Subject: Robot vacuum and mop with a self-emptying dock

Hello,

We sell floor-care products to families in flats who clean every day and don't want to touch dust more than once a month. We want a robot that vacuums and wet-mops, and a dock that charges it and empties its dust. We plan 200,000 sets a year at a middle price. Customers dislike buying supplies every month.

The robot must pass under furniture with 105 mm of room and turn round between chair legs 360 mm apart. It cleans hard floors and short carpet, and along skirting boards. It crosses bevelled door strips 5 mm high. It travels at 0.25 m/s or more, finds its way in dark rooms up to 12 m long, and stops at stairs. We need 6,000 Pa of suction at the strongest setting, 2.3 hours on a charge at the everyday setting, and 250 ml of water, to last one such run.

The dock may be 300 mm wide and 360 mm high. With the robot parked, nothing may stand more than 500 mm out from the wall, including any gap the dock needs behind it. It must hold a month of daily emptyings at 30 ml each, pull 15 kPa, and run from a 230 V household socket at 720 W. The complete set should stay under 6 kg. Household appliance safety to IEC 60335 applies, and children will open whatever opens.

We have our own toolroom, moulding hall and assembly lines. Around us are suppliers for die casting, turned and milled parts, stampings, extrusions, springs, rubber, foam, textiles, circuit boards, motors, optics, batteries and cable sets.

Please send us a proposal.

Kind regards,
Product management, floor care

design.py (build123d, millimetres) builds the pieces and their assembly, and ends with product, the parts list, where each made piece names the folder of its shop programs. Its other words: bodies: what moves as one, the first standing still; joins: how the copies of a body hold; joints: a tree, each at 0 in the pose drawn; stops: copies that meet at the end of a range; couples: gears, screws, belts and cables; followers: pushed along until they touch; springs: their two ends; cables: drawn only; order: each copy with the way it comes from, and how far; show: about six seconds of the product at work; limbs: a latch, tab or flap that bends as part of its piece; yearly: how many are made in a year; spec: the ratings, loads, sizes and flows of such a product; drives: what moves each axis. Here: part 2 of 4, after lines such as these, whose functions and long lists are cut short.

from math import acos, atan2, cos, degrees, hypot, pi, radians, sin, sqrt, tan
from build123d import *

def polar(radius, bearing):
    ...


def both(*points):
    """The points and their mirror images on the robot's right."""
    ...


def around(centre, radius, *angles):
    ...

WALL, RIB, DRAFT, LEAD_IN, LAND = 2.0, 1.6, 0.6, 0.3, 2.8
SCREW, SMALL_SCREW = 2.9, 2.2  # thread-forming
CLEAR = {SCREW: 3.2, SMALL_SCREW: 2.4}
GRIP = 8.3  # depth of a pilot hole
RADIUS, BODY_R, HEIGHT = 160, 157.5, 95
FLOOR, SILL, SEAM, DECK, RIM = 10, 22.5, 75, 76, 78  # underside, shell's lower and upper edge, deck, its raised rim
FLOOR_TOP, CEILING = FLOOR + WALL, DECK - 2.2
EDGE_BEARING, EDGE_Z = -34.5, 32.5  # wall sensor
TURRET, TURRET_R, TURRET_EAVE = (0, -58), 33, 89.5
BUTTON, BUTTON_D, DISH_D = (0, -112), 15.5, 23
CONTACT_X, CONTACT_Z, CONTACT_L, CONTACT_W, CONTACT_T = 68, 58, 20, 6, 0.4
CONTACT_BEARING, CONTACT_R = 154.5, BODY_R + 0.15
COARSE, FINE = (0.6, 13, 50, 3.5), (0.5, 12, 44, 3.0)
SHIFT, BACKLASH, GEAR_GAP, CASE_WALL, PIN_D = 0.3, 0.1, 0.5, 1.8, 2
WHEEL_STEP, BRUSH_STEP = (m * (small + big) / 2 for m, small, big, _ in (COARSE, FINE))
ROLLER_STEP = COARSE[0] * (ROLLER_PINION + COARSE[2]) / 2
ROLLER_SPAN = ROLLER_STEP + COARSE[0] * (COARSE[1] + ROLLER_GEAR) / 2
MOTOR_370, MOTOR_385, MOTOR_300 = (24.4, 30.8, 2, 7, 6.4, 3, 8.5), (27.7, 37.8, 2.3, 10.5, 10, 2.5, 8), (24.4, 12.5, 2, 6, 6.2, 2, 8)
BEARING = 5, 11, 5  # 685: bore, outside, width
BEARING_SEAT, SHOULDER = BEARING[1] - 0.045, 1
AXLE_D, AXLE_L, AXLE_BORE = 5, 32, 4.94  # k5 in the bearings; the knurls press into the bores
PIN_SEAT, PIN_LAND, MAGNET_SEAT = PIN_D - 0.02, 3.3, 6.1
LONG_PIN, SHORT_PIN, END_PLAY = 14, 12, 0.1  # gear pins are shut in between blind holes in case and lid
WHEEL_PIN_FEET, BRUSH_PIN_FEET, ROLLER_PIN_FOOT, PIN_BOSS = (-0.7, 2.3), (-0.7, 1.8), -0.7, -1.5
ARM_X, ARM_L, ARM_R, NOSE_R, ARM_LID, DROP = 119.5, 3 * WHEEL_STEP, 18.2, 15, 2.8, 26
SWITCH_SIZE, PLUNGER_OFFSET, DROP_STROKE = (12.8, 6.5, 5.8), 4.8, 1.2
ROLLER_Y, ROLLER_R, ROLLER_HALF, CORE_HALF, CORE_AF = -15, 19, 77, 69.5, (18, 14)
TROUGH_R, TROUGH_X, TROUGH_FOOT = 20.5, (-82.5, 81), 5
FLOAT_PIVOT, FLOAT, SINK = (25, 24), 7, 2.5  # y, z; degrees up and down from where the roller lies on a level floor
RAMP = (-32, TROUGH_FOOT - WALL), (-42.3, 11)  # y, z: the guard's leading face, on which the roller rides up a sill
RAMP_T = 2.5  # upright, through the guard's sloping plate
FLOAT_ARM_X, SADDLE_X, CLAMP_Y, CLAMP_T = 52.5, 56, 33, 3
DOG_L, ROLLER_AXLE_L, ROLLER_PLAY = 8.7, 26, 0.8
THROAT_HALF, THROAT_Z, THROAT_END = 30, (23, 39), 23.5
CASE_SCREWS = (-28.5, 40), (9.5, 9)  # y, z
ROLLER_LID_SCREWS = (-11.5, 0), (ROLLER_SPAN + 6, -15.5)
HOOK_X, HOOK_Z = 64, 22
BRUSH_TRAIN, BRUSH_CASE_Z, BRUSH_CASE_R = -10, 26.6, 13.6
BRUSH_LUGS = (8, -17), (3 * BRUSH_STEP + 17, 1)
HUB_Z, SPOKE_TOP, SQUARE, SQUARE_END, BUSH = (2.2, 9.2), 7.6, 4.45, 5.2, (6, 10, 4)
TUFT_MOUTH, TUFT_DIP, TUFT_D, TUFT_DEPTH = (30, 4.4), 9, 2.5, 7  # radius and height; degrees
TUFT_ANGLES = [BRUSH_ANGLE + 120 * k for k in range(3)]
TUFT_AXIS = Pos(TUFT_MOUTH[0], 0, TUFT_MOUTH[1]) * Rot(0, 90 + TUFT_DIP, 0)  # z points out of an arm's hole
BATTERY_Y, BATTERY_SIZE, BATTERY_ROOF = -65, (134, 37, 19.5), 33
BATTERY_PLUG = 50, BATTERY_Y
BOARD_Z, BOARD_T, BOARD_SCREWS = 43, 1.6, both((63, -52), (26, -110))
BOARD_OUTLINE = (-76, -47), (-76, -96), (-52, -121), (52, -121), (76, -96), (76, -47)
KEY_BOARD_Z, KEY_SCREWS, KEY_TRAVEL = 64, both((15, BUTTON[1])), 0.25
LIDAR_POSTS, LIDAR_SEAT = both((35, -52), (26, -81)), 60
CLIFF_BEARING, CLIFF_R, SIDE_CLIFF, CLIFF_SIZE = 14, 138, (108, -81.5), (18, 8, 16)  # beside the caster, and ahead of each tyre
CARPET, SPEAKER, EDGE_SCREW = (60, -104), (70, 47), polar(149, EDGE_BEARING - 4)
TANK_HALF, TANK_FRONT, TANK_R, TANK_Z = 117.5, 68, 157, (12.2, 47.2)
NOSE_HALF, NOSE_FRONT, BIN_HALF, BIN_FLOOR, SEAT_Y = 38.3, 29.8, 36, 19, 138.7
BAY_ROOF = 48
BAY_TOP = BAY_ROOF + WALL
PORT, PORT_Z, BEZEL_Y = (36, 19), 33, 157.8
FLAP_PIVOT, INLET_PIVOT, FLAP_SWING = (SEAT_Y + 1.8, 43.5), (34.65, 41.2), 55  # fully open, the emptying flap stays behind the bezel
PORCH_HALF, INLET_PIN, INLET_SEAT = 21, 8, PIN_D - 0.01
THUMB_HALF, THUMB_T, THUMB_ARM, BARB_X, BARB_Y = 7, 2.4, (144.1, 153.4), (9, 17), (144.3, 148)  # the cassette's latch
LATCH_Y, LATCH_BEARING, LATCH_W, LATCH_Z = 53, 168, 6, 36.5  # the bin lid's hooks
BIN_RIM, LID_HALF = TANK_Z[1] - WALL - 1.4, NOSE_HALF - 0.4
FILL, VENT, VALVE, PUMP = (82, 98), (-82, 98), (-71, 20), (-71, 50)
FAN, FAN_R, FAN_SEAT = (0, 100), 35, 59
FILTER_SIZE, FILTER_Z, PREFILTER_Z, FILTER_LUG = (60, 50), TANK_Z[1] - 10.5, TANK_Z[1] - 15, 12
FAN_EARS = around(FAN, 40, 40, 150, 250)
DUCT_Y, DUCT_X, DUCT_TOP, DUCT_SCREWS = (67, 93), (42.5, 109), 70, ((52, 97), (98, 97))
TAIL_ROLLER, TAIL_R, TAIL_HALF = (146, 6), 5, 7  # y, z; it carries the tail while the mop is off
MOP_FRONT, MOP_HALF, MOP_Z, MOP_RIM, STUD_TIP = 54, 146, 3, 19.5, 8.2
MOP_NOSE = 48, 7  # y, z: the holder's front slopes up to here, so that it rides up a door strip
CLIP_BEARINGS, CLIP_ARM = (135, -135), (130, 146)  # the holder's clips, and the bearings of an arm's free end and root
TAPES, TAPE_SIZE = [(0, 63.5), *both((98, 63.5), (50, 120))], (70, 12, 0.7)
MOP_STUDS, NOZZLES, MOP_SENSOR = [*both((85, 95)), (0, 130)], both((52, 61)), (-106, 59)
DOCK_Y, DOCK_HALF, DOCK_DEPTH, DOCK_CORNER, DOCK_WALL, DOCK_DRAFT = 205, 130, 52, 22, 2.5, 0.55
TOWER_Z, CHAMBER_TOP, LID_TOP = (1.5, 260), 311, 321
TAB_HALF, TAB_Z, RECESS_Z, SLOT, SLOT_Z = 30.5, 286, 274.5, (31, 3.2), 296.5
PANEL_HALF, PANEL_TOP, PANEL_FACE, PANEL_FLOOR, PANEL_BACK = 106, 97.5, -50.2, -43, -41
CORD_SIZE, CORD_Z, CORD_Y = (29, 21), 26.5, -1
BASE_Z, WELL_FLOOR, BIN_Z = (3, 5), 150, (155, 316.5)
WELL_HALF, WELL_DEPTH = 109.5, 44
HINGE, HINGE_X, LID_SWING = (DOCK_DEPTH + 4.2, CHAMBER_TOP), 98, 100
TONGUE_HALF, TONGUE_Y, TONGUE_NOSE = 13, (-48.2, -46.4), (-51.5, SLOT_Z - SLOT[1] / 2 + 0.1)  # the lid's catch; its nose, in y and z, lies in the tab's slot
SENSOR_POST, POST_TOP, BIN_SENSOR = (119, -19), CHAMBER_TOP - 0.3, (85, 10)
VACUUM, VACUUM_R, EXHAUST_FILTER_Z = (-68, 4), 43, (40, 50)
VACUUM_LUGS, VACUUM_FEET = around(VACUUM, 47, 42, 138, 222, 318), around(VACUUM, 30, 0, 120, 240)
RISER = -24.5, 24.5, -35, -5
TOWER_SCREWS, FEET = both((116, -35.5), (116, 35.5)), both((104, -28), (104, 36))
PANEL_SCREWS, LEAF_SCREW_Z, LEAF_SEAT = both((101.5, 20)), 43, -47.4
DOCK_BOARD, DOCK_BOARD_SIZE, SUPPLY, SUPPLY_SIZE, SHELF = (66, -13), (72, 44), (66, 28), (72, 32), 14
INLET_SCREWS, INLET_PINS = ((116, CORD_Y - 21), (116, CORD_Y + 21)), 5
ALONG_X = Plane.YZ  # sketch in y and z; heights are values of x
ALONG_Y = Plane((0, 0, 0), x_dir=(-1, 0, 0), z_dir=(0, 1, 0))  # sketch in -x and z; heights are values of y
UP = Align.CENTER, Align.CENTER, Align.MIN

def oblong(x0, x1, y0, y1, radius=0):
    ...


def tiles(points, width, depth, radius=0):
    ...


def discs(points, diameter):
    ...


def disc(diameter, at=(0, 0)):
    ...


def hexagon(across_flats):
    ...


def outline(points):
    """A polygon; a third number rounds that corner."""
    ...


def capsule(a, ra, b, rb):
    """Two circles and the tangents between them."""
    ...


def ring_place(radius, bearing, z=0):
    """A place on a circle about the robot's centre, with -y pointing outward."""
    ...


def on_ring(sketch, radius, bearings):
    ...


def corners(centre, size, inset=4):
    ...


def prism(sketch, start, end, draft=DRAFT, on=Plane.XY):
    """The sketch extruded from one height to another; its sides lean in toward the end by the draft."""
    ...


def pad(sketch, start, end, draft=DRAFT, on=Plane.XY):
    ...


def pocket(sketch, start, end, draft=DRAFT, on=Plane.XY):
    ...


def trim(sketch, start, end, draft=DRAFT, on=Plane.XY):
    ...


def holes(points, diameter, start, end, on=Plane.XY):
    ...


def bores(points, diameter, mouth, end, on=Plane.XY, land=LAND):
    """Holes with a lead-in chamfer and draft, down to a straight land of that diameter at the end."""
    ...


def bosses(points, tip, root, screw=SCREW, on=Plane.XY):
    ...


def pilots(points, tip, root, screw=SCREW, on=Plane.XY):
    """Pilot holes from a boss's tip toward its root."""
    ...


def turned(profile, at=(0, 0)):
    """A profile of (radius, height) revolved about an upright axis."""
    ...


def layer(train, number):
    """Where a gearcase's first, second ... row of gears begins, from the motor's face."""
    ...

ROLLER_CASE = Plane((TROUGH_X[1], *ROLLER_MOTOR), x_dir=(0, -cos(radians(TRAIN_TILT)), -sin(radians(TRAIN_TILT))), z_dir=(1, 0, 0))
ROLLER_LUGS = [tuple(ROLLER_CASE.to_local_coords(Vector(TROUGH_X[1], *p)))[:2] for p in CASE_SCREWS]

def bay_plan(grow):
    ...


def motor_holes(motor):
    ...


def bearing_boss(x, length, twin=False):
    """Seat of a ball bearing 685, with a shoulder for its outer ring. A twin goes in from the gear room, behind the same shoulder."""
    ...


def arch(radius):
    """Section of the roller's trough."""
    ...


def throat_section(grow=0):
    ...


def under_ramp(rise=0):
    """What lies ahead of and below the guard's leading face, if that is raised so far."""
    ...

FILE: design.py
def make_roller_housing():
    """Floating trough with the suction throat and two trailing pivots."""
    (x0, x1), (pivot_y, pivot_z), outer = TROUGH_X, FLOAT_PIVOT, TROUGH_R + WALL
    rest = FLOOR_TOP + (pivot_y + 48) * sin(radians(SINK))
    with BuildPart() as housing:
        pad(arch(outer), x0, x1, 0, ALONG_X)
        for (y, z), foot in zip(CASE_SCREWS, (32, TROUGH_FOOT)):
            pad(outline([(y - 2.5, foot), (y + 2.5, foot), (y + 2.4, z + 2.4, 2.2), (y - 2.4, z + 2.4, 2.2)]), x1 - 7, x1, 0, ALONG_X)
        trim(oblong(x0, x1 + 2, -50, 50), TROUGH_FOOT, 50)
        pad(oblong(-THROAT_HALF - 2.3, THROAT_HALF + 2.3, ROLLER_Y, THROAT_END + 1), THROAT_Z[0] - WALL, THROAT_Z[1] + WALL)
        pad(oblong(-THROAT_HALF - 2.3, THROAT_HALF + 2.3, ROLLER_Y, ROLLER_Y + outer + 0.5), THROAT_Z[0] - WALL, ROLLER_R - 0.5)  # takes the throat down to the arch's widest line
        pocket(oblong(-40, 40, THROAT_END, 40), 0, 50, 0)
        pad(tiles(both((FLOAT_ARM_X, 16)), 3.4, 22), ROLLER_R, pivot_z + 1.17)
        for side in (1, -1):
            pad(disc(6, FLOAT_PIVOT), side * (FLOAT_ARM_X - 1.5), side * (SADDLE_X + 2.2), 0, ALONG_X)
        # Ledges of the frame's hooks, and cheeks that keep them from sliding sideways
        pad(tiles(both((HOOK_X, ROLLER_Y)), 10, 2 * outer + 3.2), TROUGH_FOOT, HOOK_Z)
        pad(tiles(both(*((HOOK_X + 5, ROLLER_Y + side * (outer + 1)) for side in (1, -1))), RIB, 4), TROUGH_FOOT, HOOK_Z - 4)
        pocket(under_ramp(RAMP_T + 0.1), x0 - 1, x1 + 1, 0, ALONG_X)
        pad(tiles(both((76, -42)), 6, 12), rest, rest + 2.5)  # these meet the chassis when the roller sinks into a dip
        room = prism(arch(TROUGH_R), x0, x1 + 1, 0, ALONG_X)[0] & prism(oblong(x0 + 2.2, x1 + 3, -50, 50), TROUGH_FOOT, 50)[0]
        add(room, mode=Mode.SUBTRACT)
        pocket(throat_section(), THROAT_END, ROLLER_Y, DRAFT, ALONG_Y)
        pocket(capsule((ROLLER_Y, ROLLER_R), 7.6, (ROLLER_Y, 0), 7.8), x0 - 1, x0 + 3, 0, ALONG_X)
        pilots(CASE_SCREWS, x1, x1 - 5.5, SMALL_SCREW, ALONG_X)
    return housing.part


def roller_case_plan(inset=0):
    middle = (ROLLER_STEP, 0)
    return capsule((0, 0), NOSE_R - inset, middle, ARM_R - inset - 0.01) + capsule(middle, ARM_R - inset, (ROLLER_SPAN, 0), NOSE_R + 0.2 - inset)


def make_roller_gearcase():
    """Closes the trough's drive end, and carries the motor and the roller's two bearings."""
    depth = layer(COARSE, 2)
    end_wall = ROLLER_CASE.to_local_coords(Plane.YZ.offset(TROUGH_X[1]) * (arch(TROUGH_R + WALL) + tiles(CASE_SCREWS, 7, 8, 2) - under_ramp()))
    with BuildPart() as case:
        pad(end_wall + roller_case_plan(-0.3), 0, CASE_WALL, 0)
        pad(roller_case_plan() + disc(6, ROLLER_LID_SCREWS[1]), CASE_WALL, depth, 1.2)
        pocket(roller_case_plan(WALL), CASE_WALL, depth + 1, -1.2)
        bosses(ROLLER_LID_SCREWS[:1], depth, 1, SMALL_SCREW)
        pilots(ROLLER_LID_SCREWS, depth, 2, SMALL_SCREW)
        bearing_boss(ROLLER_SPAN, 2 * BEARING[2], twin=True)
        motor_holes(MOTOR_385)
        pad(disc(4.4, (ROLLER_STEP, 0)), 0.5, PIN_BOSS)
        bores([(ROLLER_STEP, 0)], PIN_SEAT, CASE_WALL, ROLLER_PIN_FOOT)
        holes(ROLLER_LUGS, CLEAR[SMALL_SCREW], -1, 3)
    return case.part


def make_roller_gearcase_lid():
    depth = layer(COARSE, 2)
    with BuildPart() as lid:
        pad(roller_case_plan(0.1) + disc(6, ROLLER_LID_SCREWS[1]), depth, depth + CASE_WALL)
        pad(disc(5, (ROLLER_STEP, 0)), depth + 1, depth + 4)
        bores([(ROLLER_STEP, 0)], PIN_D + 0.05, depth, ROLLER_PIN_FOOT + LONG_PIN + END_PLAY)
        holes([(0, 0)], 3.5, 0, depth + 0.8)
        holes(ROLLER_LID_SCREWS, CLEAR[SMALL_SCREW], 0, 20)
    return lid.part


def make_drive_dog():
    """Hexagon on the roller's axle. It tapers, so that the roller can be tipped down at its idle end and drawn off."""
    across = hexagon(CORE_AF[1] - 0.4)
    collar = DOG_L + TROUGH_X[1] - 2 * BEARING[2] - CORE_HALF  # the first bearing's inner ring stops on it
    with BuildPart() as dog:
        pad(across, DOG_L - LAND, 0, 14)
        pad(across, DOG_L - LAND, DOG_L, 0)
        pad(disc(15.8), DOG_L, DOG_L + 1, 0)
        pad(disc(6.8), DOG_L + 1, collar, 0)
        bores([(0, 0)], AXLE_BORE, 0, collar)
    return dog.part


def make_roller_core():
    with BuildPart() as core:
        pad(hexagon(CORE_AF[0]) - hexagon(CORE_AF[1]), -CORE_HALF, CORE_HALF - ROLLER_PLAY, 0)
    return core.part


def vane_sleeve(hand):
    """Half of the roller: six vanes that twist toward the middle, so that two halves form a V. No bristle rows."""
    with BuildPart() as sleeve:
        with BuildSketch() as section:
            Circle(11.6)
            with PolarLocations((ROLLER_R + 10) / 2, 6):
                Rectangle(ROLLER_R - 10.02, 1.4)
        add(Solid.extrude_linear_with_rotation(section.sketch.face(), (0, 0, 0), (0, 0, ROLLER_HALF), hand * 25))
        pocket(hexagon(CORE_AF[0] - 0.5), 0, ROLLER_HALF, 0)
    return sleeve.part


def make_left_vanes():
    return vane_sleeve(1)


def make_right_vanes():
    return vane_sleeve(-1)


def make_roller_plug():
    """Idle end of the roller, with the stub for its bearing."""
    with BuildPart() as plug:
        pad(hexagon(CORE_AF[1] + 0.06), 0, -8)
        pad(disc(17), 0, 2)
        pad(disc(6.8), 2, 3, 0)
        pad(disc(BEARING[0] + 0.02), 3, 3 + BEARING[2], 0)
        pocket(disc(10), -8, 0)
        holes([(0, 0)], 2, -1, 6)
    return plug.part


def make_idle_cap():
    """Holds the idle bearing; it drops into the trough's fork and rests on the frame."""
    foot = TROUGH_FOOT - ROLLER_R
    with BuildPart() as cap:
        pad(outline([(-7.5, foot), (7.5, foot), (7.5, 7.5, 7.4), (-7.5, 7.5, 7.4)]), 7.4, 9.9)
        pad(disc(22), 7.4, 5.2)
        pad(disc(15), 5.2, 0)
        bores([(0, 0)], BEARING_SEAT, 0, BEARING[2])
        pocket(disc(9), BEARING[2], 7.4)
    return cap.part


def make_roller_frame():
    """Guard under the trough, with a sloping nose, a slot for the lip and four ramped hooks, which let go at a firm pull."""
    (x0, x1), low, reach = TROUGH_X, TROUGH_FOOT - WALL, TROUGH_R + WALL + 1.5
    with BuildPart() as frame:
        pad(oblong(x0, x1 - 0.3, RAMP[1][0], ROLLER_Y + reach + 2.3, 2), RAMP[1][1] + RAMP_T, low, 1)
        pocket(oblong(-60, 30, TROUGH_FOOT, 20) - under_ramp(RAMP_T), x0 - 1, x1, 0, ALONG_X)
        pocket(oblong(-ROLLER_HALF - 0.5, ROLLER_HALF + 0.5, ROLLER_Y - 15, ROLLER_Y + 14.5, 2), TROUGH_FOOT + 1, low - 1, 0)
        pocket(oblong(-ROLLER_HALF, ROLLER_HALF, ROLLER_Y + 17, ROLLER_Y + 18.4), TROUGH_FOOT + 1, low - 1, 0)
        for side in (1, -1):
            barb = [(0.2, low), (1.7, low), (1.3, HOOK_Z + 3), (0.3, HOOK_Z + 3), (-0.8, HOOK_Z + 1), (-0.8, HOOK_Z + 0.45), (0, HOOK_Z)]
            pocket(tiles(both((HOOK_X, ROLLER_Y + side * (reach - 0.9))), 10, 2.2), RAMP[1][1] + RAMP_T, low - 1, 0)
            for x in (HOOK_X, -HOOK_X):
                add(prism(outline([(ROLLER_Y + side * (reach + u), z) for u, z in barb]), x - 5, x + 5, 0, ALONG_X)[0] & prism(tiles([(x, ROLLER_Y)], 8, 60), low, HOOK_Z + 5)[0])
        pocket(under_ramp(), x0 - 1, x1, 0, ALONG_X)
    return frame.part


def make_roller_lip():
    with BuildPart() as lip:
        pad(tiles([(0, 0)], 2 * ROLLER_HALF, TROUGH_FOOT - 0.3), 0, 1.5, 0)
    return lip.part


def make_pivot_clamp():
    """Keeps a pivot of the trough in its saddle; its front edge is the trough's upper stop."""
    with BuildPart() as clamp:
        pad(tiles([(0, -10)], 12, 28, 2), 0, CLAMP_T)
        holes([(0, 0)], CLEAR[SCREW], -1, 3)
    return clamp.part


def make_throat_gasket():
    """Soft foam, squeezed by a quarter between the throat and the cassette; at the trough's full float its upper edge gives half."""
    width, height = 2 * THROAT_HALF, THROAT_Z[1] - THROAT_Z[0]
    with BuildPart() as gasket:
        pad(tiles([(0, 0)], width + 10, height + 10, 6) - tiles([(0, 0)], width - 2, height - 2, 2), 0, 8.5, 2)
    return gasket.part


# ---------------------------------------------------------------- Side brush

def brush_case_plan(inset=0):
    return capsule((0, 0), BRUSH_CASE_R - inset, (3 * BRUSH_STEP, 0), BRUSH_CASE_R - inset)


def make_brush_gearcase():
    depth, pins = layer(FINE, 3), [(BRUSH_STEP, 0), (2 * BRUSH_STEP, 0)]
    with BuildPart() as case:
        pad(brush_case_plan(), 0, depth)
        pad(tiles(BRUSH_LUGS, 8, 8, 1), 0, CASE_WALL)
        pocket(brush_case_plan(RIB), CASE_WALL, depth + 1, -DRAFT)
        pad(disc(5, pins[0]) - disc(MOTOR_300[0] + 0.3), 0.5, PIN_BOSS)
        pad(disc(4.2, pins[1]), 1, layer(FINE, 1) - GEAR_GAP)
        motor_holes(MOTOR_300)
        bores(pins[:1], PIN_SEAT, CASE_WALL, BRUSH_PIN_FEET[0])
        bores(pins[1:], PIN_SEAT, layer(FINE, 1) - GEAR_GAP, BRUSH_PIN_FEET[1], land=PIN_LAND)
        holes([(3 * BRUSH_STEP, 0)], 3.65, -1, 3)
        holes(BRUSH_LUGS, CLEAR[SCREW], -1, 3)
    return case.part


def make_brush_gearcase_lid():
    """Lies between the gearcase and the chassis, and holds the output's bush.."""
    depth, output = layer(FINE, 3), (3 * BRUSH_STEP, 0)
    with BuildPart() as lid:
        pad(brush_case_plan(0.15), depth, depth + CASE_WALL)
        pad(disc(13.4, output), depth + 1, depth + BUSH[2])
        pad(disc(4.2, (BRUSH_STEP, 0)), depth + 1, layer(FINE, 2))
        bores([(BRUSH_STEP, 0)], PIN_D + 0.05, layer(FINE, 2), BRUSH_PIN_FEET[0] + SHORT_PIN + END_PLAY)
        bores([(2 * BRUSH_STEP, 0)], PIN_D + 0.05, depth, BRUSH_PIN_FEET[1] + SHORT_PIN + END_PLAY)
        bores([output], BUSH[1] - 0.06, depth + BUSH[2], depth)
    return lid.part


def brush_hub():
    """As moulded: a disc with three arms that pass under the battery's cover, a square socket and a seat for the screw's head."""
    low, top = HUB_Z
    arm = prism(oblong(2, 40, -2.3, 2.3), SPOKE_TOP, low, 2)[0] & TUFT_AXIS * prism(tiles([(0, 0)], 20, 8), 0, -TUFT_MOUTH[0], 0)[0]
    with BuildPart() as hub:
        pad(disc(20), SPOKE_TOP, top, 2)
        pad(disc(9), SPOKE_TOP, low, 2)
        add([Rot(0, 0, angle) * arm for angle in TUFT_ANGLES])
        pocket(Rot(0, 0, BRUSH_TRAIN) * tiles([(0, 0)], SQUARE + 0.2, SQUARE + 0.2, 0.5), top, SQUARE_END)
        holes([(0, 0)], CLEAR[SMALL_SCREW], low, top)
        holes([(0, 0)], 4.8, low, SQUARE_END - 1.2)
    return hub.part


def make_side_brush():
    """The hub, drilled for its tufts."""
    r = TUFT_D / 2
    with BuildPart() as brush:
        add(brush_hub())
        add([Rot(0, 0, angle) * TUFT_AXIS * turned([(0, 1), (r, 1), (r, -TUFT_DEPTH), (0, -0.6 * r - TUFT_DEPTH)]) for angle in TUFT_ANGLES], mode=Mode.SUBTRACT)
    return brush.part


# ---------------------------------------------------------------- Cassette: dust bin and water tank in one

def tank_plan(inset=0):
    return bay_plan(-inset) & disc(2 * (TANK_R - inset))


def bin_plan(inset=0):
    return oblong(inset - BIN_HALF, BIN_HALF - inset, NOSE_FRONT + 2.2 + inset, 170) & disc(2 * (TANK_R - 2.2 - inset))


def port_section(grow=0):
    return tiles([(0, PORT_Z)], PORT[0] + 2 * grow, PORT[1] + 2 * grow, 2 + grow)


def latch_windows(across):
    return tiles([(u, LATCH_Z - 1.5) for u in across], LATCH_W + 2, 3)


REAR_LATCHES = [side * polar(TANK_R - 1, LATCH_BEARING)[0] for side in (1, -1)]


def bin_mouth(grow=0):
    """What the bin's gasket encloses; the walls step in behind the front hooks."""
    return oblong(-BIN_HALF - grow, BIN_HALF + grow, NOSE_FRONT + 2.7 - grow, SEAT_Y - RIB + grow) - tiles(both((BIN_HALF + 1, LATCH_Y)), 8.4 - 2 * grow, LATCH_W + 8 - 2 * grow)


def make_tank():
    """Water passes from the filler's wing under the dust channel and drives the other wing's air out through the vent.

    The channel runs from the throat to the emptying port.
    """
    low, top = TANK_Z[0] + WALL, TANK_Z[1]
    ledge, (flap_y, flap_z), (inlet_y, inlet_z) = top - WALL, FLAP_PIVOT, INLET_PIVOT
    wings = tank_plan(WALL) - oblong(-NOSE_HALF, NOSE_HALF, 0, 170)
    porch = oblong(-PORCH_HALF, PORCH_HALF, SEAT_Y - 1, 170) & disc(2 * TANK_R - 2)
    sill, foot = PORT_Z - 7, SEAT_Y - 17
    ramp = lambda sunk, half: (prism(outline([(foot, BIN_FLOOR - sunk - 0.4), (SEAT_Y - 1 - sunk / 2, sill - sunk - 0.1), (SEAT_Y - 1 - sunk / 2, 15), (foot, 15)]), -20, 20, 0, ALONG_X)[0]
                               & prism(oblong(-half, half, 100, 150), BIN_FLOOR - WALL, sill)[0])
    with BuildPart() as tank:
        pad(tank_plan(), low, top)
        pocket(wings, low, ledge)
        pad(tiles(both((NOSE_HALF + 0.5, 109)), 3, 80), ledge + 0.5, BIN_RIM - WALL)
        pocket(tank_plan(WALL + 0.1), low, BIN_FLOOR - WALL)
        pocket(bin_plan(), top, BIN_FLOOR)
        # The flaps' porch, bearings and seats
        pad(oblong(-BIN_HALF - 1, BIN_HALF + 1, SEAT_Y - RIB, SEAT_Y) + porch, ledge, BIN_FLOOR - 1, -DRAFT)
        pad(tiles([(0, PORT_Z + 0.5)], 56, 24, 3), BEZEL_Y, 154, -DRAFT, ALONG_Y)
        pocket(port_section(), BEZEL_Y, flap_y - 0.05, DRAFT, ALONG_Y)
        pocket(oblong(-17.5, 17.5, SEAT_Y, 153.8), top, flap_z - 1.9, 0)
        pocket(tiles([(0, PORT_Z)], 28, 14, 2), flap_y, SEAT_Y - 3, 0, ALONG_Y)
        pocket(oblong(-19, 19, SEAT_Y + 0.5, 153), BIN_FLOOR - WALL, BIN_FLOOR + 2.5)
        add(ramp(0, 15))  # grit slides up it and over the sill
        add(ramp(2.2, 13), mode=Mode.SUBTRACT)
        pocket(capsule(FLAP_PIVOT, 1.6, (flap_y, flap_z + 3), 1.65), -20, 20, 0, ALONG_X)
        pad(oblong(-THROAT_HALF - 1, THROAT_HALF + 1, NOSE_FRONT + 1, inlet_y - 0.25), inlet_z - 0.5, BIN_FLOOR - 1, -DRAFT)
        holes([INLET_PIVOT], INLET_SEAT, -NOSE_HALF - 1, NOSE_HALF + 1, ALONG_X)
        pocket(throat_section(-1), NOSE_FRONT - 1, inlet_y + 0.5, 0, ALONG_Y)
        # Rebate for the lid's gasket; the lid's hooks catch outside it
        pad(tiles(both((BIN_HALF - 1.1, LATCH_Y)), 4.2, LATCH_W + 8), BIN_RIM, BIN_FLOOR - 1, -DRAFT)
        pocket(oblong(-LID_HALF - 0.3, LID_HALF + 0.3, 20, SEAT_Y + 0.3) - bin_mouth(-0.1), top + 1, BIN_RIM, 0)
        pocket(tiles(both((BIN_HALF + 2, LATCH_Y)), 4, LATCH_W + 0.8), top, BIN_FLOOR + 0.5)
        for side in (1, -1):
            pocket(latch_windows([LATCH_Y]), side * (BIN_HALF - 0.7), side * (NOSE_HALF + 1), 0, ALONG_X)
        pocket(latch_windows(REAR_LATCHES), SEAT_Y + 2, RADIUS, 0, ALONG_Y)
        # Filler, vent, and the outlet in a chimney that draws from just above the floor
        pad(oblong(VALVE[0] - 6.6, VALVE[0] + 6.6, TANK_FRONT + 1, TANK_FRONT + 11.4), low + 1.4, ledge + 0.5, -DRAFT)
        pocket(oblong(VALVE[0] - 5.4, VALVE[0] + 5.4, TANK_FRONT + WALL - 0.1, TANK_FRONT + 10.2), low + 1.4, ledge)
        holes([VENT], 13, top - 0.5, top)
        holes(around(VENT, 2.2, 0, 120, 240), 2, ledge - 1, top)
        pad(disc(28, FILL), ledge + 0.5, ledge - WALL)
        pocket(disc(24, FILL), top, ledge, 3)
        holes([FILL], 15, ledge - 3, top)
        holes([(-VALVE[0], VALVE[1])], 7, TANK_FRONT - 1, TANK_FRONT + 4, ALONG_Y)
    return tank.part


def make_tank_floor():
    """Welded under the tank. Its studs locate the mop holder, whose clips ride up its two ears; its fork holds the tail roller."""
    low = TANK_Z[0]
    ear = prism(outline([(2, low), (0.1, low), (-0.95, low + 1.5), (-0.95, low + WALL), (2, low + WALL)]), -5, 5, 0, ALONG_X)[0]
    with BuildPart() as floor:
        pad(tank_plan(), low + WALL, low)
        pad(tank_plan(WALL + 0.25) - tank_plan(WALL + 1.45), low + WALL, low + WALL + 1.2, 0)
        add([ring_place(TANK_R, a) * ear for a in CLIP_BEARINGS])
        pad(discs(MOP_STUDS, 9), low, STUD_TIP)
        bores(MOP_STUDS, 6, STUD_TIP, low)
        pad(tiles(both((TAIL_HALF + 1.7, TAIL_ROLLER[0])), 2.6, 8), low, TAIL_ROLLER[1] - 3.5)
        holes([TAIL_ROLLER], 2.98, -12, 12, ALONG_X)
    return floor.part


def make_tail_roller():
    end = [(1.6, TAIL_HALF), (TAIL_R - 1, TAIL_HALF), (TAIL_R - 0.4, TAIL_HALF - 0.6)]
    with BuildPart() as roller:
        add(turned([*end, (TAIL_R, 0, 30), *((r, -z) for r, z in end[::-1])]))
    return roller.part


def lid_hook(place):
    """An arm whose barb, ramped both ways, points along the place's -y, over a wall's face at its origin."""
    top = TANK_Z[1]
    profile = [(1.55, top), (0.3, top), (0.17, LATCH_Z + 0.12), (-0.5, LATCH_Z - 0.55), (-0.5, LATCH_Z - 0.9), (0.4, LATCH_Z - 2.5), (1.35, LATCH_Z - 2.5)]
    add(place * prism(oblong(-LATCH_W / 2, LATCH_W / 2, -0.7, 1), top - 3, top + 1, 0)[0], mode=Mode.SUBTRACT)
    add(place * prism(outline(profile), -LATCH_W / 2, LATCH_W / 2, 0, ALONG_X)[0])

def filter_windows():
    return oblong(FAN[1] - FILTER_LUG / 2 - 0.5, FAN[1] + FILTER_LUG / 2 + 0.5, PREFILTER_Z, PREFILTER_Z + 1.8)


def make_bin_lid():
    """Snaps onto the dust channel. The filters lie in a frame under its outlet, and the pre-filter's lugs snap into its two tabs.."""
    top, (width, depth), front = TANK_Z[1], FILTER_SIZE, NOSE_FRONT + 0.3
    with BuildPart() as lid:
        pad(bin_plan(0.15) + oblong(-LID_HALF, LID_HALF, front, SEAT_Y) - oblong(-PORCH_HALF - 0.3, PORCH_HALF + 0.3, SEAT_Y + 0.3, 170), top, top - WALL)
        for side in (1, -1):
            lid_hook(Pos(side * (BIN_HALF + 0.11), LATCH_Y) * Rot(0, 0, -side * 90))
            lid_hook(ring_place(TANK_R - 2.35, side * LATCH_BEARING))
        pad(tiles([FAN], width + 3.4, depth + 3.4, 2), top - 1, PREFILTER_Z - 1.6)
        pocket(tiles([(FAN[0], FAN[1] + side * (depth / 2 + 2)) for side in (1, -1)], width + 6, depth - FILTER_LUG - 6), PREFILTER_Z - 2, PREFILTER_Z + 0.5, 0)
        pocket(tiles([FAN], width, depth), top - 3.5, PREFILTER_Z - 2, -DRAFT)
        pocket(filter_windows(), -BIN_HALF + 2, BIN_HALF - 2, 0, ALONG_X)
        pocket(tiles([FAN], width - 3, depth - 3), top - 4, top - WALL, 0)
        holes([FAN], 28, top - 3, top + 1)
        pocket(tiles([(0, NOSE_FRONT + 9)], 20, 4, 1.5), top, top - 0.9, 10)  # nail notch
        pocket(outline([(front - 1, top - 1.4), (front + 3, top + 0.2), (front - 1, top + 0.2)]), -40, 40, 0, ALONG_X)  # lead-in under the fan's gasket
    return lid.part


def make_latch():
    """Welded over the porch, where it shuts the emptying flap's pivots in. Its arm carries a barb for the bay's roof and, in the middle, a thumb pad."""
    top, root, (ramp, face), (front, rear) = TANK_Z[1], -BARB_X[1], BARB_Y, THUMB_ARM
    arm = oblong(root, BARB_X[1], front, rear)
    with BuildPart() as latch:
        pad(bin_plan(0.15) & oblong(-PORCH_HALF, PORCH_HALF, SEAT_Y + 0.6, 170), top - WALL, top)
        pocket(oblong(root, BARB_X[1] + 1, front - 1, 170) - arm, top - WALL, top, 0)
        pad(arm, top - WALL, top - THUMB_T, 0)
        pad(outline([(ramp, top - 0.5), (face, top - 0.5), (face, BAY_ROOF + 1), (face - 0.6, BAY_ROOF + 1), (ramp, top - 0.1)]), BARB_X[0], BARB_X[1] - 0.2, 0, ALONG_X)
        pad(oblong(-THUMB_HALF, THUMB_HALF, rear - WALL - 0.2, TANK_R + 0.2), top - 1, top + 4, 1)
        pocket(oblong(-THUMB_HALF - 1, THUMB_HALF + 1, rear, 170), top + 2, top - THUMB_T, -1)
    return latch.part


def make_bin_gasket():
    """Soft foam under the lid's edge, squeezed by 30%.."""
    with BuildPart() as gasket:
        pad(bin_mouth(1.8) - bin_mouth(), 0, 2, 0)
    return gasket.part


def make_emptying_flap():
    """The plate hangs behind its pivots, so that its weight shuts it."""
    half = 16.6
    with BuildPart() as plate:
        pad(oblong(-half, half, -19.2, 0, 1), 0, -1.75)
        pad(disc(3), -half - 3.1, half + 3.1, 0, ALONG_X)
    return plate.part


def make_inlet_flap():
    """Hangs likewise, on two pins in the bin's side walls.."""
    half, end = THROAT_HALF + 1.6, BIN_HALF - 0.5
    with BuildPart() as plate:
        pad(oblong(-half, half, -18.4, 0, 1) + oblong(-end, end, -4, 0), 0, -1.75)
        for side in (1, -1):
            pad(disc(4.2), side * half, side * end, 0, ALONG_X)
            pocket(disc(PIN_D + 0.2), side * end, side * (NOSE_HALF - INLET_PIN - 0.8), 0, ALONG_X)
    return plate.part


def make_fill_plug():
    """Its bead snaps under the tank's wall.."""
    with BuildPart() as plug:
        add(turned([(0, 0), (5.6, 0), (5.8, -4.5), (7, -4.5), (8, -2.9), (7.8, -2.2), (7.8, 0), (11.5, 0), (11.5, 1.8, 0.6), (0, 1.8)]))
    return plug.part


def make_sponge():
    with BuildPart() as sponge:
        pad(tiles([(0, 0)], FILTER_SIZE[0] + 0.5, FILTER_SIZE[1] + 0.5, 1), 0, 3, 0)
    return sponge.part


def make_fan_gasket():
    """One lies under the fan and one under the bay's roof, each squeezed by 30%.."""
    with BuildPart() as gasket:
        pad(disc(44) - disc(30), 0, 2, 0)
    return gasket.part


def sector(inner, outer, start, end):
    """Part of a ring about the robot's centre, between two bearings on the left, and its mirror image."""
    left = (disc(2 * outer) - disc(2 * inner)) & outline([(0, 0), polar(200, start), polar(200, end)])
    return left + left.mirror(Plane.YZ)


def make_mop_holder():
    """Its plate bears on the whole pad. Two lengths of its rim are cut free as clips; a nail behind each lifts it off the tank's ear."""
    top, (width, depth, tape), (free, root) = MOP_Z + WALL, TAPE_SIZE, CLIP_ARM
    plan = disc(2 * TANK_R + 4.6) & outline([(-MOP_HALF, MOP_FRONT, 4), (MOP_HALF, MOP_FRONT, 4), (MOP_HALF, 170), (-MOP_HALF, 170)])
    notches = both((46, 162))
    nozzle, edge, (nose_y, nose_z) = NOZZLES[0][0], MOP_HALF - 6, MOP_NOSE
    nose = outline([(nose_y, nose_z), (MOP_FRONT, MOP_Z), (MOP_FRONT + 1, MOP_Z), (MOP_FRONT + 1, top), (MOP_FRONT, top), (nose_y, nose_z + WALL)])
    with BuildPart() as holder:
        pad(plan, MOP_Z, MOP_RIM)
        pocket(disc(2 * TANK_R + 0.4), top, MOP_RIM + 1, -DRAFT)
        for start, end in ((-edge, -nozzle - 4), (4 - nozzle, nozzle - 4), (nozzle + 4, edge)):
            pad(nose, start, end, 0, ALONG_X)  # the gaps let it slide out past the water nozzles
        pad(discs(notches, 36) & disc(2 * TANK_R + 2), top - 1, TANK_Z[0])
        pad(on_ring(tiles([(0, 0)], 18, 2.4, 1), TANK_R + 2, (122, -122, *CLIP_BEARINGS)), MOP_Z, MOP_RIM - 2)  # finger pads
        pad(tiles([(0, 84), (0, 108)], 150, RIB) + tiles(both((60, 104), (20, 104)), RIB, 64), FLOOR - 0.5, top - 1, -DRAFT)
        pad(tiles(TAPES, width + 3.4, depth + 3.4, 1), top + 1.2, top - 1, -DRAFT)
        pad(discs(MOP_STUDS, 12.6), TANK_Z[0], top - 1, -DRAFT)
        bores(MOP_STUDS, 9.3, TANK_Z[0], top, land=0)
        pad(disc(9, MOP_SENSOR), top + 4.2, top - 1, -DRAFT)
        bores([MOP_SENSOR], MAGNET_SEAT, top + 4.2, top + 1.2)
        pocket(discs(notches, 32), MOP_Z - 1, MOP_RIM + 1, -DRAFT)
        pocket(tiles(TAPES, width + 0.6, depth + 0.6), MOP_Z - 1, MOP_Z + 2 * tape, 0)
        pocket(tiles(NOZZLES, 13, 7, 3) + tiles([(0, TAIL_ROLLER[0])], 2 * TAIL_HALF + 8, 2 * TAIL_R + 2, 1), MOP_Z - 1, top + 1, 0)
        # Clips
        pocket(sector(TANK_R - 1.5, TANK_R + 0.25, free, root), MOP_Z - 1, top + 0.5, 0)
        pocket(on_ring(tiles([(0, 0)], 1.3, 6), TANK_R + 1.4, (free, -free)), MOP_RIM + 1, MOP_Z - 1)
        pocket(on_ring(tiles([(0, 0)], 12, 2.6), TANK_R, CLIP_BEARINGS), MOP_Z - 1, TANK_Z[0] + WALL + 0.1)
    return holder.part


def make_mop_pad():
    with BuildPart() as cloth:
        with BuildSketch():
            add(disc(2 * TANK_R - 4) & oblong(-160, 160, MOP_FRONT + 2, 170))
            add(outline([(-50, 136, 12), (50, 136, 12), (72, 156), (-72, 156)]), mode=Mode.SUBTRACT)
            fillet(vertices().group_by(Axis.Y)[0], 9)
        extrude(amount=3)
    return cloth.part


# ---------------------------------------------------------------- Stamped contacts and springs

def strip(path, thickness, radius, width):
    """A strip bent along a centre line of (x, z), with that inside radius."""
    with BuildPart() as bent:
        with BuildLine(Plane.XZ) as centre:
            FilletPolyline(*path, radius=radius + thickness / 2)
        with BuildSketch(Plane(centre.wire() @ 0, x_dir=(0, 1, 0), z_dir=centre.wire() % 0)):
            Rectangle(width, thickness)
        sweep(path=centre.wire())
    return bent.part


# Each form is a centre line, a thickness, an inside radius and a width. The radii suit bends along the strip's grain.
CONTACT_PAD = (-CONTACT_L / 2, -CONTACT_T / 2), (CONTACT_L / 2, -CONTACT_T / 2)
CONTACT_LEGS = [around(end, 8, 90 + CONTACT_BEARING)[0] for end in CONTACT_PAD]  # they point straight ahead
ROBOT_CONTACT = [CONTACT_LEGS[0], *CONTACT_PAD, CONTACT_LEGS[1]], CONTACT_T, 1.2, CONTACT_W
DOCK_CONTACT = [(-5, 0.15), (10, 0.15), (10, 14.3), (22, 14.3), (22, 7)], 0.3, 0.9, CONTACT_W


def make_robot_contact():
    return strip(*ROBOT_CONTACT)


def make_dock_contact():
    with BuildPart() as spring:
        add(strip(*DOCK_CONTACT))
        holes([(0, 0)], CLEAR[SMALL_SCREW], -1, 1)
    return spring.part


# ---------------------------------------------------------------- Dock

def dock_plan(inset=0):
    return tiles([(0, 0)], 2 * (DOCK_HALF - inset), 2 * (DOCK_DEPTH - inset), DOCK_CORNER - inset)


def chamber_plan(inset=0):
    return tiles([(0, 0)], 2 * (WELL_HALF - inset), 2 * (WELL_DEPTH - inset), 13 - inset)


def riser_plan(inset=0):
    x0, x1, y0, y1 = RISER
    return oblong(x0 + inset, x1 - inset, y0 + inset, y1 - inset, 4.5 - inset)


def panel_outline(half, top, radius, foot=TOWER_Z[0]):
    return outline([(-half, foot), (half, foot), (half - 0.9, top, radius), (0.9 - half, top, radius)])


def tab_outline(half, low, high):
    """The lid's tab and the chamber's recess: a U that flares into the seam."""
    return outline([(-half - 9, high + 1), (-half - 9, high), (-half, high, 7), (0.4 - half, low, 9),
                    (half - 0.4, low, 9), (half, high, 7), (half + 9, high), (half + 9, high + 1)])


def exhaust_slots():
    return tiles([(0, 22 + 5 * k) for k in range(9)], 36, 2.4, 1.1)


def make_dock_tower():
    """A sleeve that tapers toward the floor for its draft."""
    low, top = TOWER_Z
    seat = BASE_Z[1]
    with BuildPart() as tower:
        pad(dock_plan(), top, low, DOCK_DRAFT)
        pocket(dock_plan(DOCK_WALL), top, low, DOCK_DRAFT)
        pocket(panel_outline(PANEL_HALF + 0.3, PANEL_TOP + 0.2, 16, low - 1), -60, -40, 0, ALONG_Y)
        pocket(tiles([(CORD_Y, CORD_Z)], *CORD_SIZE, 3), 120, 135, 0, ALONG_X)
        pocket(exhaust_slots(), -135, -120, 0, ALONG_X)
        # Corner lugs for the base's screws
        pad(tiles(both((116, -36.5), (116, 36.5)), 22, 18, 5) & dock_plan(4) - tiles([(0, 0)], 225, 120), seat, seat + WALL)
        bosses(TOWER_SCREWS, seat + 10, seat + 1)
        pilots(TOWER_SCREWS, seat, seat + GRIP)
    return tower.part


def make_dock_base():
    low, top = BASE_Z
    shelves = corners(DOCK_BOARD, DOCK_BOARD_SIZE) + corners(SUPPLY, SUPPLY_SIZE) + list(INLET_SCREWS)
    with BuildPart() as base:
        pad(dock_plan(5.3) - oblong(-110, 110, -60, PANEL_BACK), low, top)
        pad(riser_plan(-0.9), top + 6, top - 1, -DRAFT)
        pocket(riser_plan(1.3), top, top + 7, -DRAFT)
        pad(tiles([(x, PANEL_BACK + 1.25) for x, _ in PANEL_SCREWS], 11, 2.4), top - 1, PANEL_SCREWS[0][1] + 4)
        for x, z in PANEL_SCREWS:
            pocket(capsule((x, z), 1.6, (x, z + 6), 1.7), PANEL_BACK - 1, PANEL_BACK + 4, 0, ALONG_Y)
        bosses(shelves, SHELF, top - 1)
        pilots(shelves, SHELF, top)
        pad(tiles([(0, 22)], RIB, 40) + tiles([(0, 22)], 44, RIB), top + 6, top - 1, -DRAFT)
        holes(TOWER_SCREWS + VACUUM_FEET, CLEAR[SCREW], low - 1, top + 1)
    return base.part


def make_dock_panel():
    """Black, infrared-passing face with the dust port and the two contacts' housings."""
    flange, nose = -46.9, -56
    housings = both((CONTACT_X, 55))
    with BuildPart() as panel:
        pad(panel_outline(PANEL_HALF, PANEL_TOP, 16), flange, PANEL_FACE, DRAFT, ALONG_Y)
        pad(panel_outline(PANEL_HALF + 3, PANEL_TOP + 3, 19), flange, flange + WALL, DRAFT, ALONG_Y)
        pocket(panel_outline(PANEL_HALF - WALL, PANEL_TOP - WALL, 14, 0), flange + WALL, PANEL_FACE + WALL, DRAFT, ALONG_Y)
        pad(panel_outline(99.5, 86.5, 10), PANEL_FACE + 1, PANEL_BACK, 3, ALONG_Y)
        bosses(PANEL_SCREWS, PANEL_BACK, PANEL_FACE + 1, on=ALONG_Y)
        pocket(panel_outline(97.5, 84.5, 8, -2), PANEL_FACE, PANEL_FLOOR, 3, ALONG_Y)
        pilots(PANEL_SCREWS, PANEL_BACK, PANEL_FACE + 2, on=ALONG_Y)
        pad(tiles(both((70, TOWER_Z[0] + 1)), 56, WALL), PANEL_FLOOR + 1, PANEL_FACE, DRAFT, ALONG_Y)  # sills
        # Contacts' housings
        pad(tiles(housings, 23, 40, 6), PANEL_FLOOR + 1, nose, 3, ALONG_Y)
        pocket(tiles(housings, 19, 36, 4), PANEL_BACK, nose + WALL, 3, ALONG_Y)
        bosses(both((CONTACT_X, LEAF_SCREW_Z)), LEAF_SEAT, nose + 1, SMALL_SCREW, ALONG_Y)
        pilots(both((CONTACT_X, LEAF_SCREW_Z)), LEAF_SEAT, nose + 1.5, SMALL_SCREW, ALONG_Y)
        pocket(tiles(both((CONTACT_X, CONTACT_Z + 1)), CONTACT_W + 1.5, 18, 1), nose - 1, nose + 3, 0, ALONG_Y)
        # Dust port, with the collar that enters the riser
        pad(port_section(RIB), PANEL_BACK - 1, RISER[2] + 3.2, DRAFT, ALONG_Y)
        pocket(port_section(), PANEL_FLOOR - 1, RISER[2] + 4, DRAFT, ALONG_Y)
        # When the robot is shoved in, these ribs meet the cassette's bezel before the housings reach its thin rear band
        pad(tiles(both((26.6, PORT_Z)), RIB, 16), PANEL_FLOOR + 0.5, BEZEL_Y + 0.6 - DOCK_Y, DRAFT, ALONG_Y)
    return panel.part


def make_port_seal():
    with BuildPart() as seal:
        pad(tiles([(0, 0)], 50, PORT[1] + 8, 5) - tiles([(0, 0)], PORT[0], PORT[1], 2), 0, -5.7, 3)
    return seal.part


def make_riser():
    """Duct from the dust port up through the chamber's floor."""
    top, floor = WELL_FLOOR + WALL, PORT_Z - PORT[1] / 2 - 1.8
    with BuildPart() as riser:
        pad(riser_plan(), top, BASE_Z[1], DOCK_DRAFT)
        pocket(riser_plan(1.8), top, floor, DOCK_DRAFT)
        pocket(riser_plan(3.2), BASE_Z[1], floor - WALL)
        pocket(port_section(RIB + 0.05), RISER[2] - 1, RISER[2] + 4, 0, ALONG_Y)
    return riser.part


def make_motor_housing():
    """Cup for the vacuum motor, with a pedestal for its lower mount, rests for the exhaust filter and, under that, ports toward the slots.."""
    low, top, r = BASE_Z[1], WELL_FLOOR, VACUUM_R
    with BuildPart() as housing:
        add(turned([(0, 41.8), (15.5, 41.8), (18, low), (r - 1.4, low), (r, top), (r - 2.2, top), (r - 3.6, low + 2.2), (20, low + 2.2),
                    (17.4, 52), (15.4, 52), (15.2, 44), (0, 44)], VACUUM))
        for lug in VACUUM_LUGS:
            pad(capsule(lug, 3.2, ((lug[0] * 9 + VACUUM[0]) / 10, (lug[1] * 9 + VACUUM[1]) / 10), 1.2), top, top - 10)
        pilots(VACUUM_LUGS, top, top - GRIP)
        bosses(VACUUM_FEET, low + 10, low + 1)
        pilots(VACUUM_FEET, low, low + GRIP)
        for angle in (65, 135, 225, 315):
            pad(Pos(*VACUUM) * Rot(0, 0, angle) * oblong(r - 14, r - 2.8, -0.6, 0.6), EXHAUST_FILTER_Z[0], low + 1, -DRAFT)
        for angle in (156, 180, 204):
            pocket(Pos(*VACUUM) * Rot(0, 0, angle) * oblong(r - 6, r + 3, -6, 6), low - 1, EXHAUST_FILTER_Z[0] - 1)
        pocket(Pos(*VACUUM) * Rot(0, 0, 25) * oblong(r - 6, r + 3, -3.5, 3.5), low - 1, 24)  # the motor's lead
    return housing.part


def make_exhaust_filter():
    """Open-cell foam between the pedestal and the cup's wall."""
    with BuildPart() as foam:
        pad(disc(2 * VACUUM_R - 5.5) - disc(35) - tiles([(0, side * VACUUM_R) for side in (1, -1)], 3, 11.4, 1), 0, EXHAUST_FILTER_Z[1] - EXHAUST_FILTER_Z[0], 0)
    return foam.part


def make_upper_motor_mount():
    """Seals the fan's cover to the chamber's floor."""
    with BuildPart() as mount:
        add(turned([(24, 0), (VACUUM_R - 2.1, 0), (VACUUM_R - 2.2, -12), (38.4, -12), (38.4, -4), (27.4, -4), (26.8, -4.7), (25.2, -4.7), (24.6, -4), (24, -4)]))
    return mount.part


def make_lower_motor_mount():
    with BuildPart() as mount:
        add(turned([(5, 0), (15.3, 0), (15.5, 10), (11.65, 10), (11.65, 4.5), (5, 4.5)]))
    return mount.part


def knuckle(side, web, start, end):
    pad(disc(7, HINGE) + outline([(HINGE[0] + u, HINGE[1] + v) for u, v in web]), side * start, side * end, 0, ALONG_X)


def tongue_window():
    """The gap between the lid's catch and the front wall is cored from below."""
    return prism(oblong(-TONGUE_HALF - 0.7, TONGUE_HALF + 0.7, 1.7 - DOCK_DEPTH, TONGUE_Y[0] + 0.25), TOWER_Z[1] - 5, RECESS_Z)[0]


def make_dust_chamber():
    """The smoked band and, below it, the well in which the dust bin stands. A finger in the recess pushes the catch out of the lid's slot."""
    shoulder, wall = TOWER_Z[1], 2.2
    (face, back), (tip, ledge) = TONGUE_Y, TONGUE_NOSE
    tongue = [(face, shoulder + 1), (back + 0.15, shoulder + 1), (back - 0.25, ledge + 6), (face, ledge + 6), (tip, ledge + 0.8), (tip, ledge), (face, ledge)]
    with BuildPart() as chamber:
        pad(dock_plan(-0.5), CHAMBER_TOP, shoulder, DOCK_DRAFT)
        pad(chamber_plan(-wall), shoulder + 1, WELL_FLOOR, DOCK_DRAFT)
        pocket(dock_plan(wall - 0.5), CHAMBER_TOP, shoulder + wall, DOCK_DRAFT)
        pocket(chamber_plan(), shoulder + 3, WELL_FLOOR + wall, DOCK_DRAFT)
        pocket(tab_outline(TAB_HALF + 0.7, RECESS_Z, CHAMBER_TOP + 0.01), -60, -48, 0, ALONG_Y)
        add(prism(outline(tongue), -TONGUE_HALF, TONGUE_HALF, 0, ALONG_X)[0] & prism(tiles([(0, face)], 2 * TONGUE_HALF, 12), shoulder, CHAMBER_TOP)[0])
        add(tongue_window(), mode=Mode.SUBTRACT)
        # Ribs that centre it in the tower, seats of the sensors, which go in from below, hinge and floor holes
        pad((dock_plan(DOCK_WALL + 0.2) - dock_plan(DOCK_WALL + 1.7)) - tiles([(0, 0)], 228, 120), shoulder, shoulder - 3, 0)
        for seat, foot, top in ((SENSOR_POST, shoulder, POST_TOP), (BIN_SENSOR, WELL_FLOOR, BIN_Z[0] - 0.5)):
            pad(disc(9.4, seat), top, foot + 1, -DRAFT)
            bores([seat], MAGNET_SEAT, foot, top - 1.5)
        for side in (1, -1):
            knuckle(side, [(0, -3.5), (-4.5, -6), (-4.5, -0.2), (0, -0.2)], HINGE_X - 10, HINGE_X)
            holes([HINGE], 2.98, side * (HINGE_X - 11), side * (HINGE_X + 1), ALONG_X)
        grille = disc(48, VACUUM) & tiles([(VACUUM[0] + 6.5 * k, VACUUM[1]) for k in range(-3, 4)], 4.6, 50)  # keeps fingers from the fan
        pocket(riser_plan(-0.2) + grille, WELL_FLOOR - 1, WELL_FLOOR + 3, 0)
        holes(VACUUM_LUGS, CLEAR[SCREW], WELL_FLOOR - 1, WELL_FLOOR + 3)
    return chamber.part


def make_chamber_gasket():
    """Soft foam round the riser and the fan's inlet. Its area is such that the bin's weight and the lid's gasket squeeze it by 30%.."""
    with BuildPart() as gasket:
        pad(riser_plan(-4) + disc(66, VACUUM) + oblong(-46, -26, -16, -8) - riser_plan(1.8) - disc(48, VACUUM), 0, 4, 0)
    return gasket.part


def make_dust_bin():
    """The dark bin behind the smoked band."""
    low, top = BIN_Z
    with BuildPart() as dust_bin:
        pad(chamber_plan(0.3), top, low, DOCK_DRAFT)
        pad(chamber_plan(-2.7), top, top - WALL)
        pocket(chamber_plan(0.3 + WALL), top, low + WALL, DOCK_DRAFT)
        pad(riser_plan(), low + 1, 292, DOCK_DRAFT)
        inside = prism(chamber_plan(1.3), top, low, DOCK_DRAFT)[0]
        add([web & inside for web in prism(tiles([(-17, 0), (45, 0)], 1.1, 100), 280, low + 1, -DOCK_DRAFT)])  # they stay the walls against the suction
        pocket(riser_plan(1.8), low, 293, DOCK_DRAFT)
        pad(disc(50, VACUUM), low + 12, low + 1, -DRAFT)
        pocket(disc(46.5, VACUUM), low - 1, low + 13)
        pad(disc(9.4, BIN_SENSOR), low + 4.5, low + 1, -DRAFT)
        bores([BIN_SENSOR], MAGNET_SEAT, low, low + 3)
    return dust_bin.part


def make_deflector():
    """Hood on the standpipe that throws the dirt down and away from the filter."""
    x0, _, y0, y1 = RISER
    plan = lambda inset: oblong(x0 - 0.55 + inset, 62 - inset, y0 - 0.55 + inset, y1 + 0.55 - inset, 5 - inset)
    with BuildPart() as hood:
        pad(plan(0), 282, 312)
        pocket(plan(1.7), 282, 310.2)
        pad(tiles([(x, y) for x in (-15, 15) for y in (y0 + 2.1, y1 - 2.1)], RIB, 3), 292, 311, -DRAFT)
    return hood.part


def make_dock_lid():
    """With the front tab and its slot. At the end of its swing the knuckles' tails meet the chamber."""
    seam, under = CHAMBER_TOP, LID_TOP - 2.4
    tail = [(6.5 * cos(a), 6.5 * sin(a)) for a in [radians(LID_SWING) - acos(-3.75 / 6.5)]]
    with BuildPart() as lid:
        pad(dock_plan(-0.5), seam, LID_TOP)
        fillet(lid.edges().group_by(Axis.Z)[-1], 1)
        pocket(dock_plan(3), LID_TOP, LID_TOP - 0.4, 60)
        pocket(dock_plan(1.8), seam, under)
        tab = prism(tab_outline(TAB_HALF, TAB_Z, seam + 0.5), -60, -40, 0, ALONG_Y)[0]
        add(tab & prism(oblong(-50, 50, -DOCK_DEPTH - 0.5, -DOCK_DEPTH + 1.8), seam + 0.5, TAB_Z - 1)[0])
        pocket(tiles([(0, SLOT_Z)], *SLOT, 1.5), -60, -48, 0, ALONG_Y)
        # Boss of the sensor's magnet, ribs and hinge
        pad(disc(8.6, SENSOR_POST), seam, under + 0.5, -DRAFT)
        bores([SENSOR_POST], MAGNET_SEAT, seam, seam + 3)
        holes([SENSOR_POST], 4.5, seam, under)
        pad(tiles([(0, 0)], 200, 1.3) + tiles([(x, 0) for x in range(-90, 91, 30)], 1.3, 78), under - 6, under + 0.5, -DRAFT)
        for side in (1, -1):
            knuckle(side, [(-4.5, 0.2), (0, 0), (1, -3), *tail, (3, 1.5), (0, 3.5), (-4.5, 6)], HINGE_X + 0.3, HINGE_X + 8)
            holes([HINGE], 3.2, side * HINGE_X, side * (HINGE_X + 9), ALONG_X)
    return lid.part


def make_lid_gasket():
    """Soft foam, squeezed by 30% on the bin's rim.."""
    with BuildPart() as gasket:
        pad(chamber_plan(-2) - chamber_plan(1), 0, 3, 0)
    return gasket.part


# ---------------------------------------------------------------- Circuit boards, bare

def board(plan, screws, screw=SCREW):
    with BuildPart() as laminate:
        pad(plan, 0, BOARD_T, 0)
        holes(screws, CLEAR[screw], -1, 3)
    return laminate.part


def make_main_board():
    """Notched and pierced for the lidar's posts."""
    notches = tiles([(x, y + 4) for x, y in LIDAR_POSTS[:2]], 8, 16, 3.5)
    return board(outline(BOARD_OUTLINE) - notches - discs(LIDAR_POSTS[2:], 8), BOARD_SCREWS)


KEY_BOARD_SIZE = 40, 22


def make_key_board():
    return board(tiles([BUTTON], *KEY_BOARD_SIZE), KEY_SCREWS, SMALL_SCREW)


def make_dock_board():
    return board(tiles([(0, 0)], *DOCK_BOARD_SIZE), corners((0, 0), DOCK_BOARD_SIZE))


# ---------------------------------------------------------------- Bought parts, to their outside sizes

def make_screw(d, length, point=0.8):
    """Pan head with a cross recess; a machine screw has a short point."""
    r, high = 0.95 * d, 0.82 * d
    with BuildPart() as screw:
        add(turned([(0, -length), (d * (0.1 if point > 0.5 else 0.38), -length), (d / 2, point * d - length), (d / 2, 0), (r, 0), (r, 0.55 * high), (0.62 * d, high), (0, high)]))
        pocket(tiles([(0, 0)], d, 0.2 * d) + tiles([(0, 0)], 0.2 * d, d), high, high / 2, 0)
    return screw.part


def make_pin(d, length):
    with BuildPart() as pin:
        Cylinder(d / 2, length, align=UP)
        chamfer(pin.edges().filter_by(GeomType.CIRCLE), 0.1 * d)
    return pin.part


def make_ring(bore, outside, width):
    with BuildPart() as ring:
        pad(disc(outside) - disc(bore), 0, width, 0)
    return ring.part


def make_motor(motor):
    """Can, end cap, bearing boss, terminals and two tapped holes."""
    d, length, shaft, _, boss, thread, spacing = motor
    with BuildPart() as can:
        add(turned([(0, -length), (d / 2 - 0.5, -length), (d / 2 - 0.5, 3 - length), (d / 2, 3 - length), (d / 2, 0, 0.8), (boss / 2, 0), (boss / 2, 1.5), (0, 1.5)]))
        pad(tiles([(0, d / 2 - 2.5), (0, 2.5 - d / 2)], 2, 0.5), -length, -length - 2, 0)
        holes([(0, 0)], shaft + 0.06, -length - 1, 2)
        holes([(0, spacing), (0, -spacing)], thread, 0, -4)
    return can.part


def make_rotor(motor, tail=0):
    """The shaft; a wheel motor's has a tail for the encoder's disc."""
    _, length, shaft, out = motor[:4]
    with BuildPart() as rotor:
        pad(disc(shaft), -length - tail, out, 0)
    return rotor.part


def make_encoder():
    """Round board on the motor's tail, with the Hall sensor beside the disc and a socket."""
    with BuildPart() as encoder:
        pad(disc(23) - disc(5) - tiles([(0, 9.7), (0, -9.7)], 2.1, 0.6), 0, -1.2, 0)
        pad(tiles([(9, 0)], 1.6, 4) + tiles([(-9.3, 0)], 3.4, 8), -1.2, -5, 0)
    return encoder.part


def make_sensor(size, eyes):
    """A housing with lenses toward -y."""
    width, depth, height = size
    with BuildPart() as sensor:
        pad(tiles([(0, 0)], width - 0.2, depth - 0.2), 0, height, 0)
        holes([(x, height - 3.2) for x in eyes], 4.5, -depth / 2 - 1, -depth / 2 + 1, ALONG_Y)
    return sensor.part


def make_cliff_sensor():
    with BuildPart() as sensor:
        pad(tiles([(0, 0)], CLIFF_SIZE[0] - 0.2, CLIFF_SIZE[1] - 0.2), 0, CLIFF_SIZE[2], 0)
        holes(both((4, 0)), 5, 0, 3)
    return sensor.part


def make_wall_sensor():
    with BuildPart() as sensor:
        add(ring_place(149, EDGE_BEARING) * make_sensor((10, 8, 7.2), [0]))
        pad(capsule(polar(149, EDGE_BEARING), 3.5, EDGE_SCREW, 3.5), 0, WALL, 0)
        holes([EDGE_SCREW], CLEAR[SCREW], -1, 3)
    return sensor.part


def make_drop_switch():
    """Lies on its side, with the plunger toward -y, near its outer end."""
    length, height, width = SWITCH_SIZE
    with BuildPart() as switch:
        Box(length, height, width)
        holes([(-PLUNGER_OFFSET, 0)], 2.06, -height, 1.2, ALONG_Y)
        pad(tiles([(-5, 0), (0, 0), (5, 0)], 0.5, 0.9), height / 2, height / 2 + 2.5, 0, ALONG_Y)
    return switch.part


def make_tact_switch():
    with BuildPart() as switch:
        Box(6, 6, 3.5, align=UP)
        holes([(0, 0)], 3.56, 2, 4)
    return switch.part


def make_plunger(d, length):
    with BuildPart() as plunger:
        Cylinder(d / 2, length, align=UP)
    return plunger.part


def make_speaker():
    with BuildPart() as speaker:
        add(turned([(0, 1.6), (12.5, 0.5), (12.5, 0), (13.95, 0), (13.95, 2.6), (8, 3.4), (8, 5), (0, 5)]))
    return speaker.part


def make_battery():
    """Four 18650 cells, two abreast, in shrink wrap, with slots for the connector's blades in the valley between them."""
    length, width, height = BATTERY_SIZE
    with BuildPart() as battery:
        pad(tiles([(0, height / 2)], width, height, 9), -length / 2, length / 2, 0, ALONG_X)
        pocket(tiles([(BATTERY_PLUG[0] + x, 0) for x in (-4, 0, 4)], 0.8, 5), height, height - 4.5, 0)
    return battery.part


def make_battery_connector():
    """Sits in the bay's roof, so that the pack is changed from below."""
    with BuildPart() as connector:
        pad(tiles([(0, 0)], 14.2, 12.2), 0, 1, 0)
        pad(tiles([(0, 0)], 12, 10), 1, 7, 0)
        pad(tiles([(x, 0) for x in (-4, 0, 4)], 0.8, 4), 0, -4, 0)
    return connector.part


def make_lidar_base():
    with BuildPart() as base:
        add(turned([(4.05, 57.5), (29, 57.5), (29, 68), (26.5, 68), (26.5, 71), (4.05, 71)], TURRET))
        for post in LIDAR_POSTS:
            pad(capsule(TURRET, 9, post, 4) - disc(20, TURRET), LIDAR_SEAT, LIDAR_SEAT + WALL, 0)
        holes(LIDAR_POSTS, CLEAR[SCREW], 50, 70)
        pad(tiles([(0, TURRET[1] + 30)], 10, 5), 62, 66, 0)
    return base.part


def make_lidar_head():
    with BuildPart() as head:
        add(turned([(0, 58), (4, 58), (4, 71.2), (26, 71.2), (26, 91, 1.5), (0, 91)]))
        holes(both((6, 83.5)), 8, -27, -22, ALONG_Y)
    return head.part


def make_fan():
    """Volute with the inlet below, a tangential outlet and the motor in its roof."""
    low, top, mouth = BAY_TOP + 1.4, 71.5, [y - FAN[1] for y in DUCT_Y]
    with BuildPart() as volute:
        pad(disc(2 * FAN_R) + oblong(0, DUCT_X[0] - 0.1, *mouth), low, top, 0)
        pad(discs([(x - FAN[0], y - FAN[1]) for x, y in FAN_EARS], 11), FAN_SEAT, FAN_SEAT + WALL, 0)
        pocket(disc(2 * FAN_R - 3) + oblong(0, 50, mouth[0] + RIB, mouth[1] - RIB), low + 1.5, top - 3.5, 0)
        pad(disc(28), top - 9, top, 0)
        holes([(0, 0)], 28, low - 1, low + 2)
        holes([(0, 0)], 3.06, low, top)
        holes([(x - FAN[0], y - FAN[1]) for x, y in FAN_EARS], CLEAR[SCREW], 50, 70)
    return volute.part


def impeller(radius, low, high):
    """Back plate and nine backswept blades."""
    pad(disc(2 * radius), high - 1, high, 0)
    for angle in range(0, 360, 40):
        pad(Rot(0, 0, angle) * capsule((radius * 0.42, 0), 0.5, around((0, 0), radius - 1, 42)[0], 0.5), low, high - 1, 0)


def make_fan_impeller():
    with BuildPart() as wheel:
        impeller(28, BAY_TOP + 3.5, 62.3)
        pad(disc(3), 58, 71, 0)
    return wheel.part
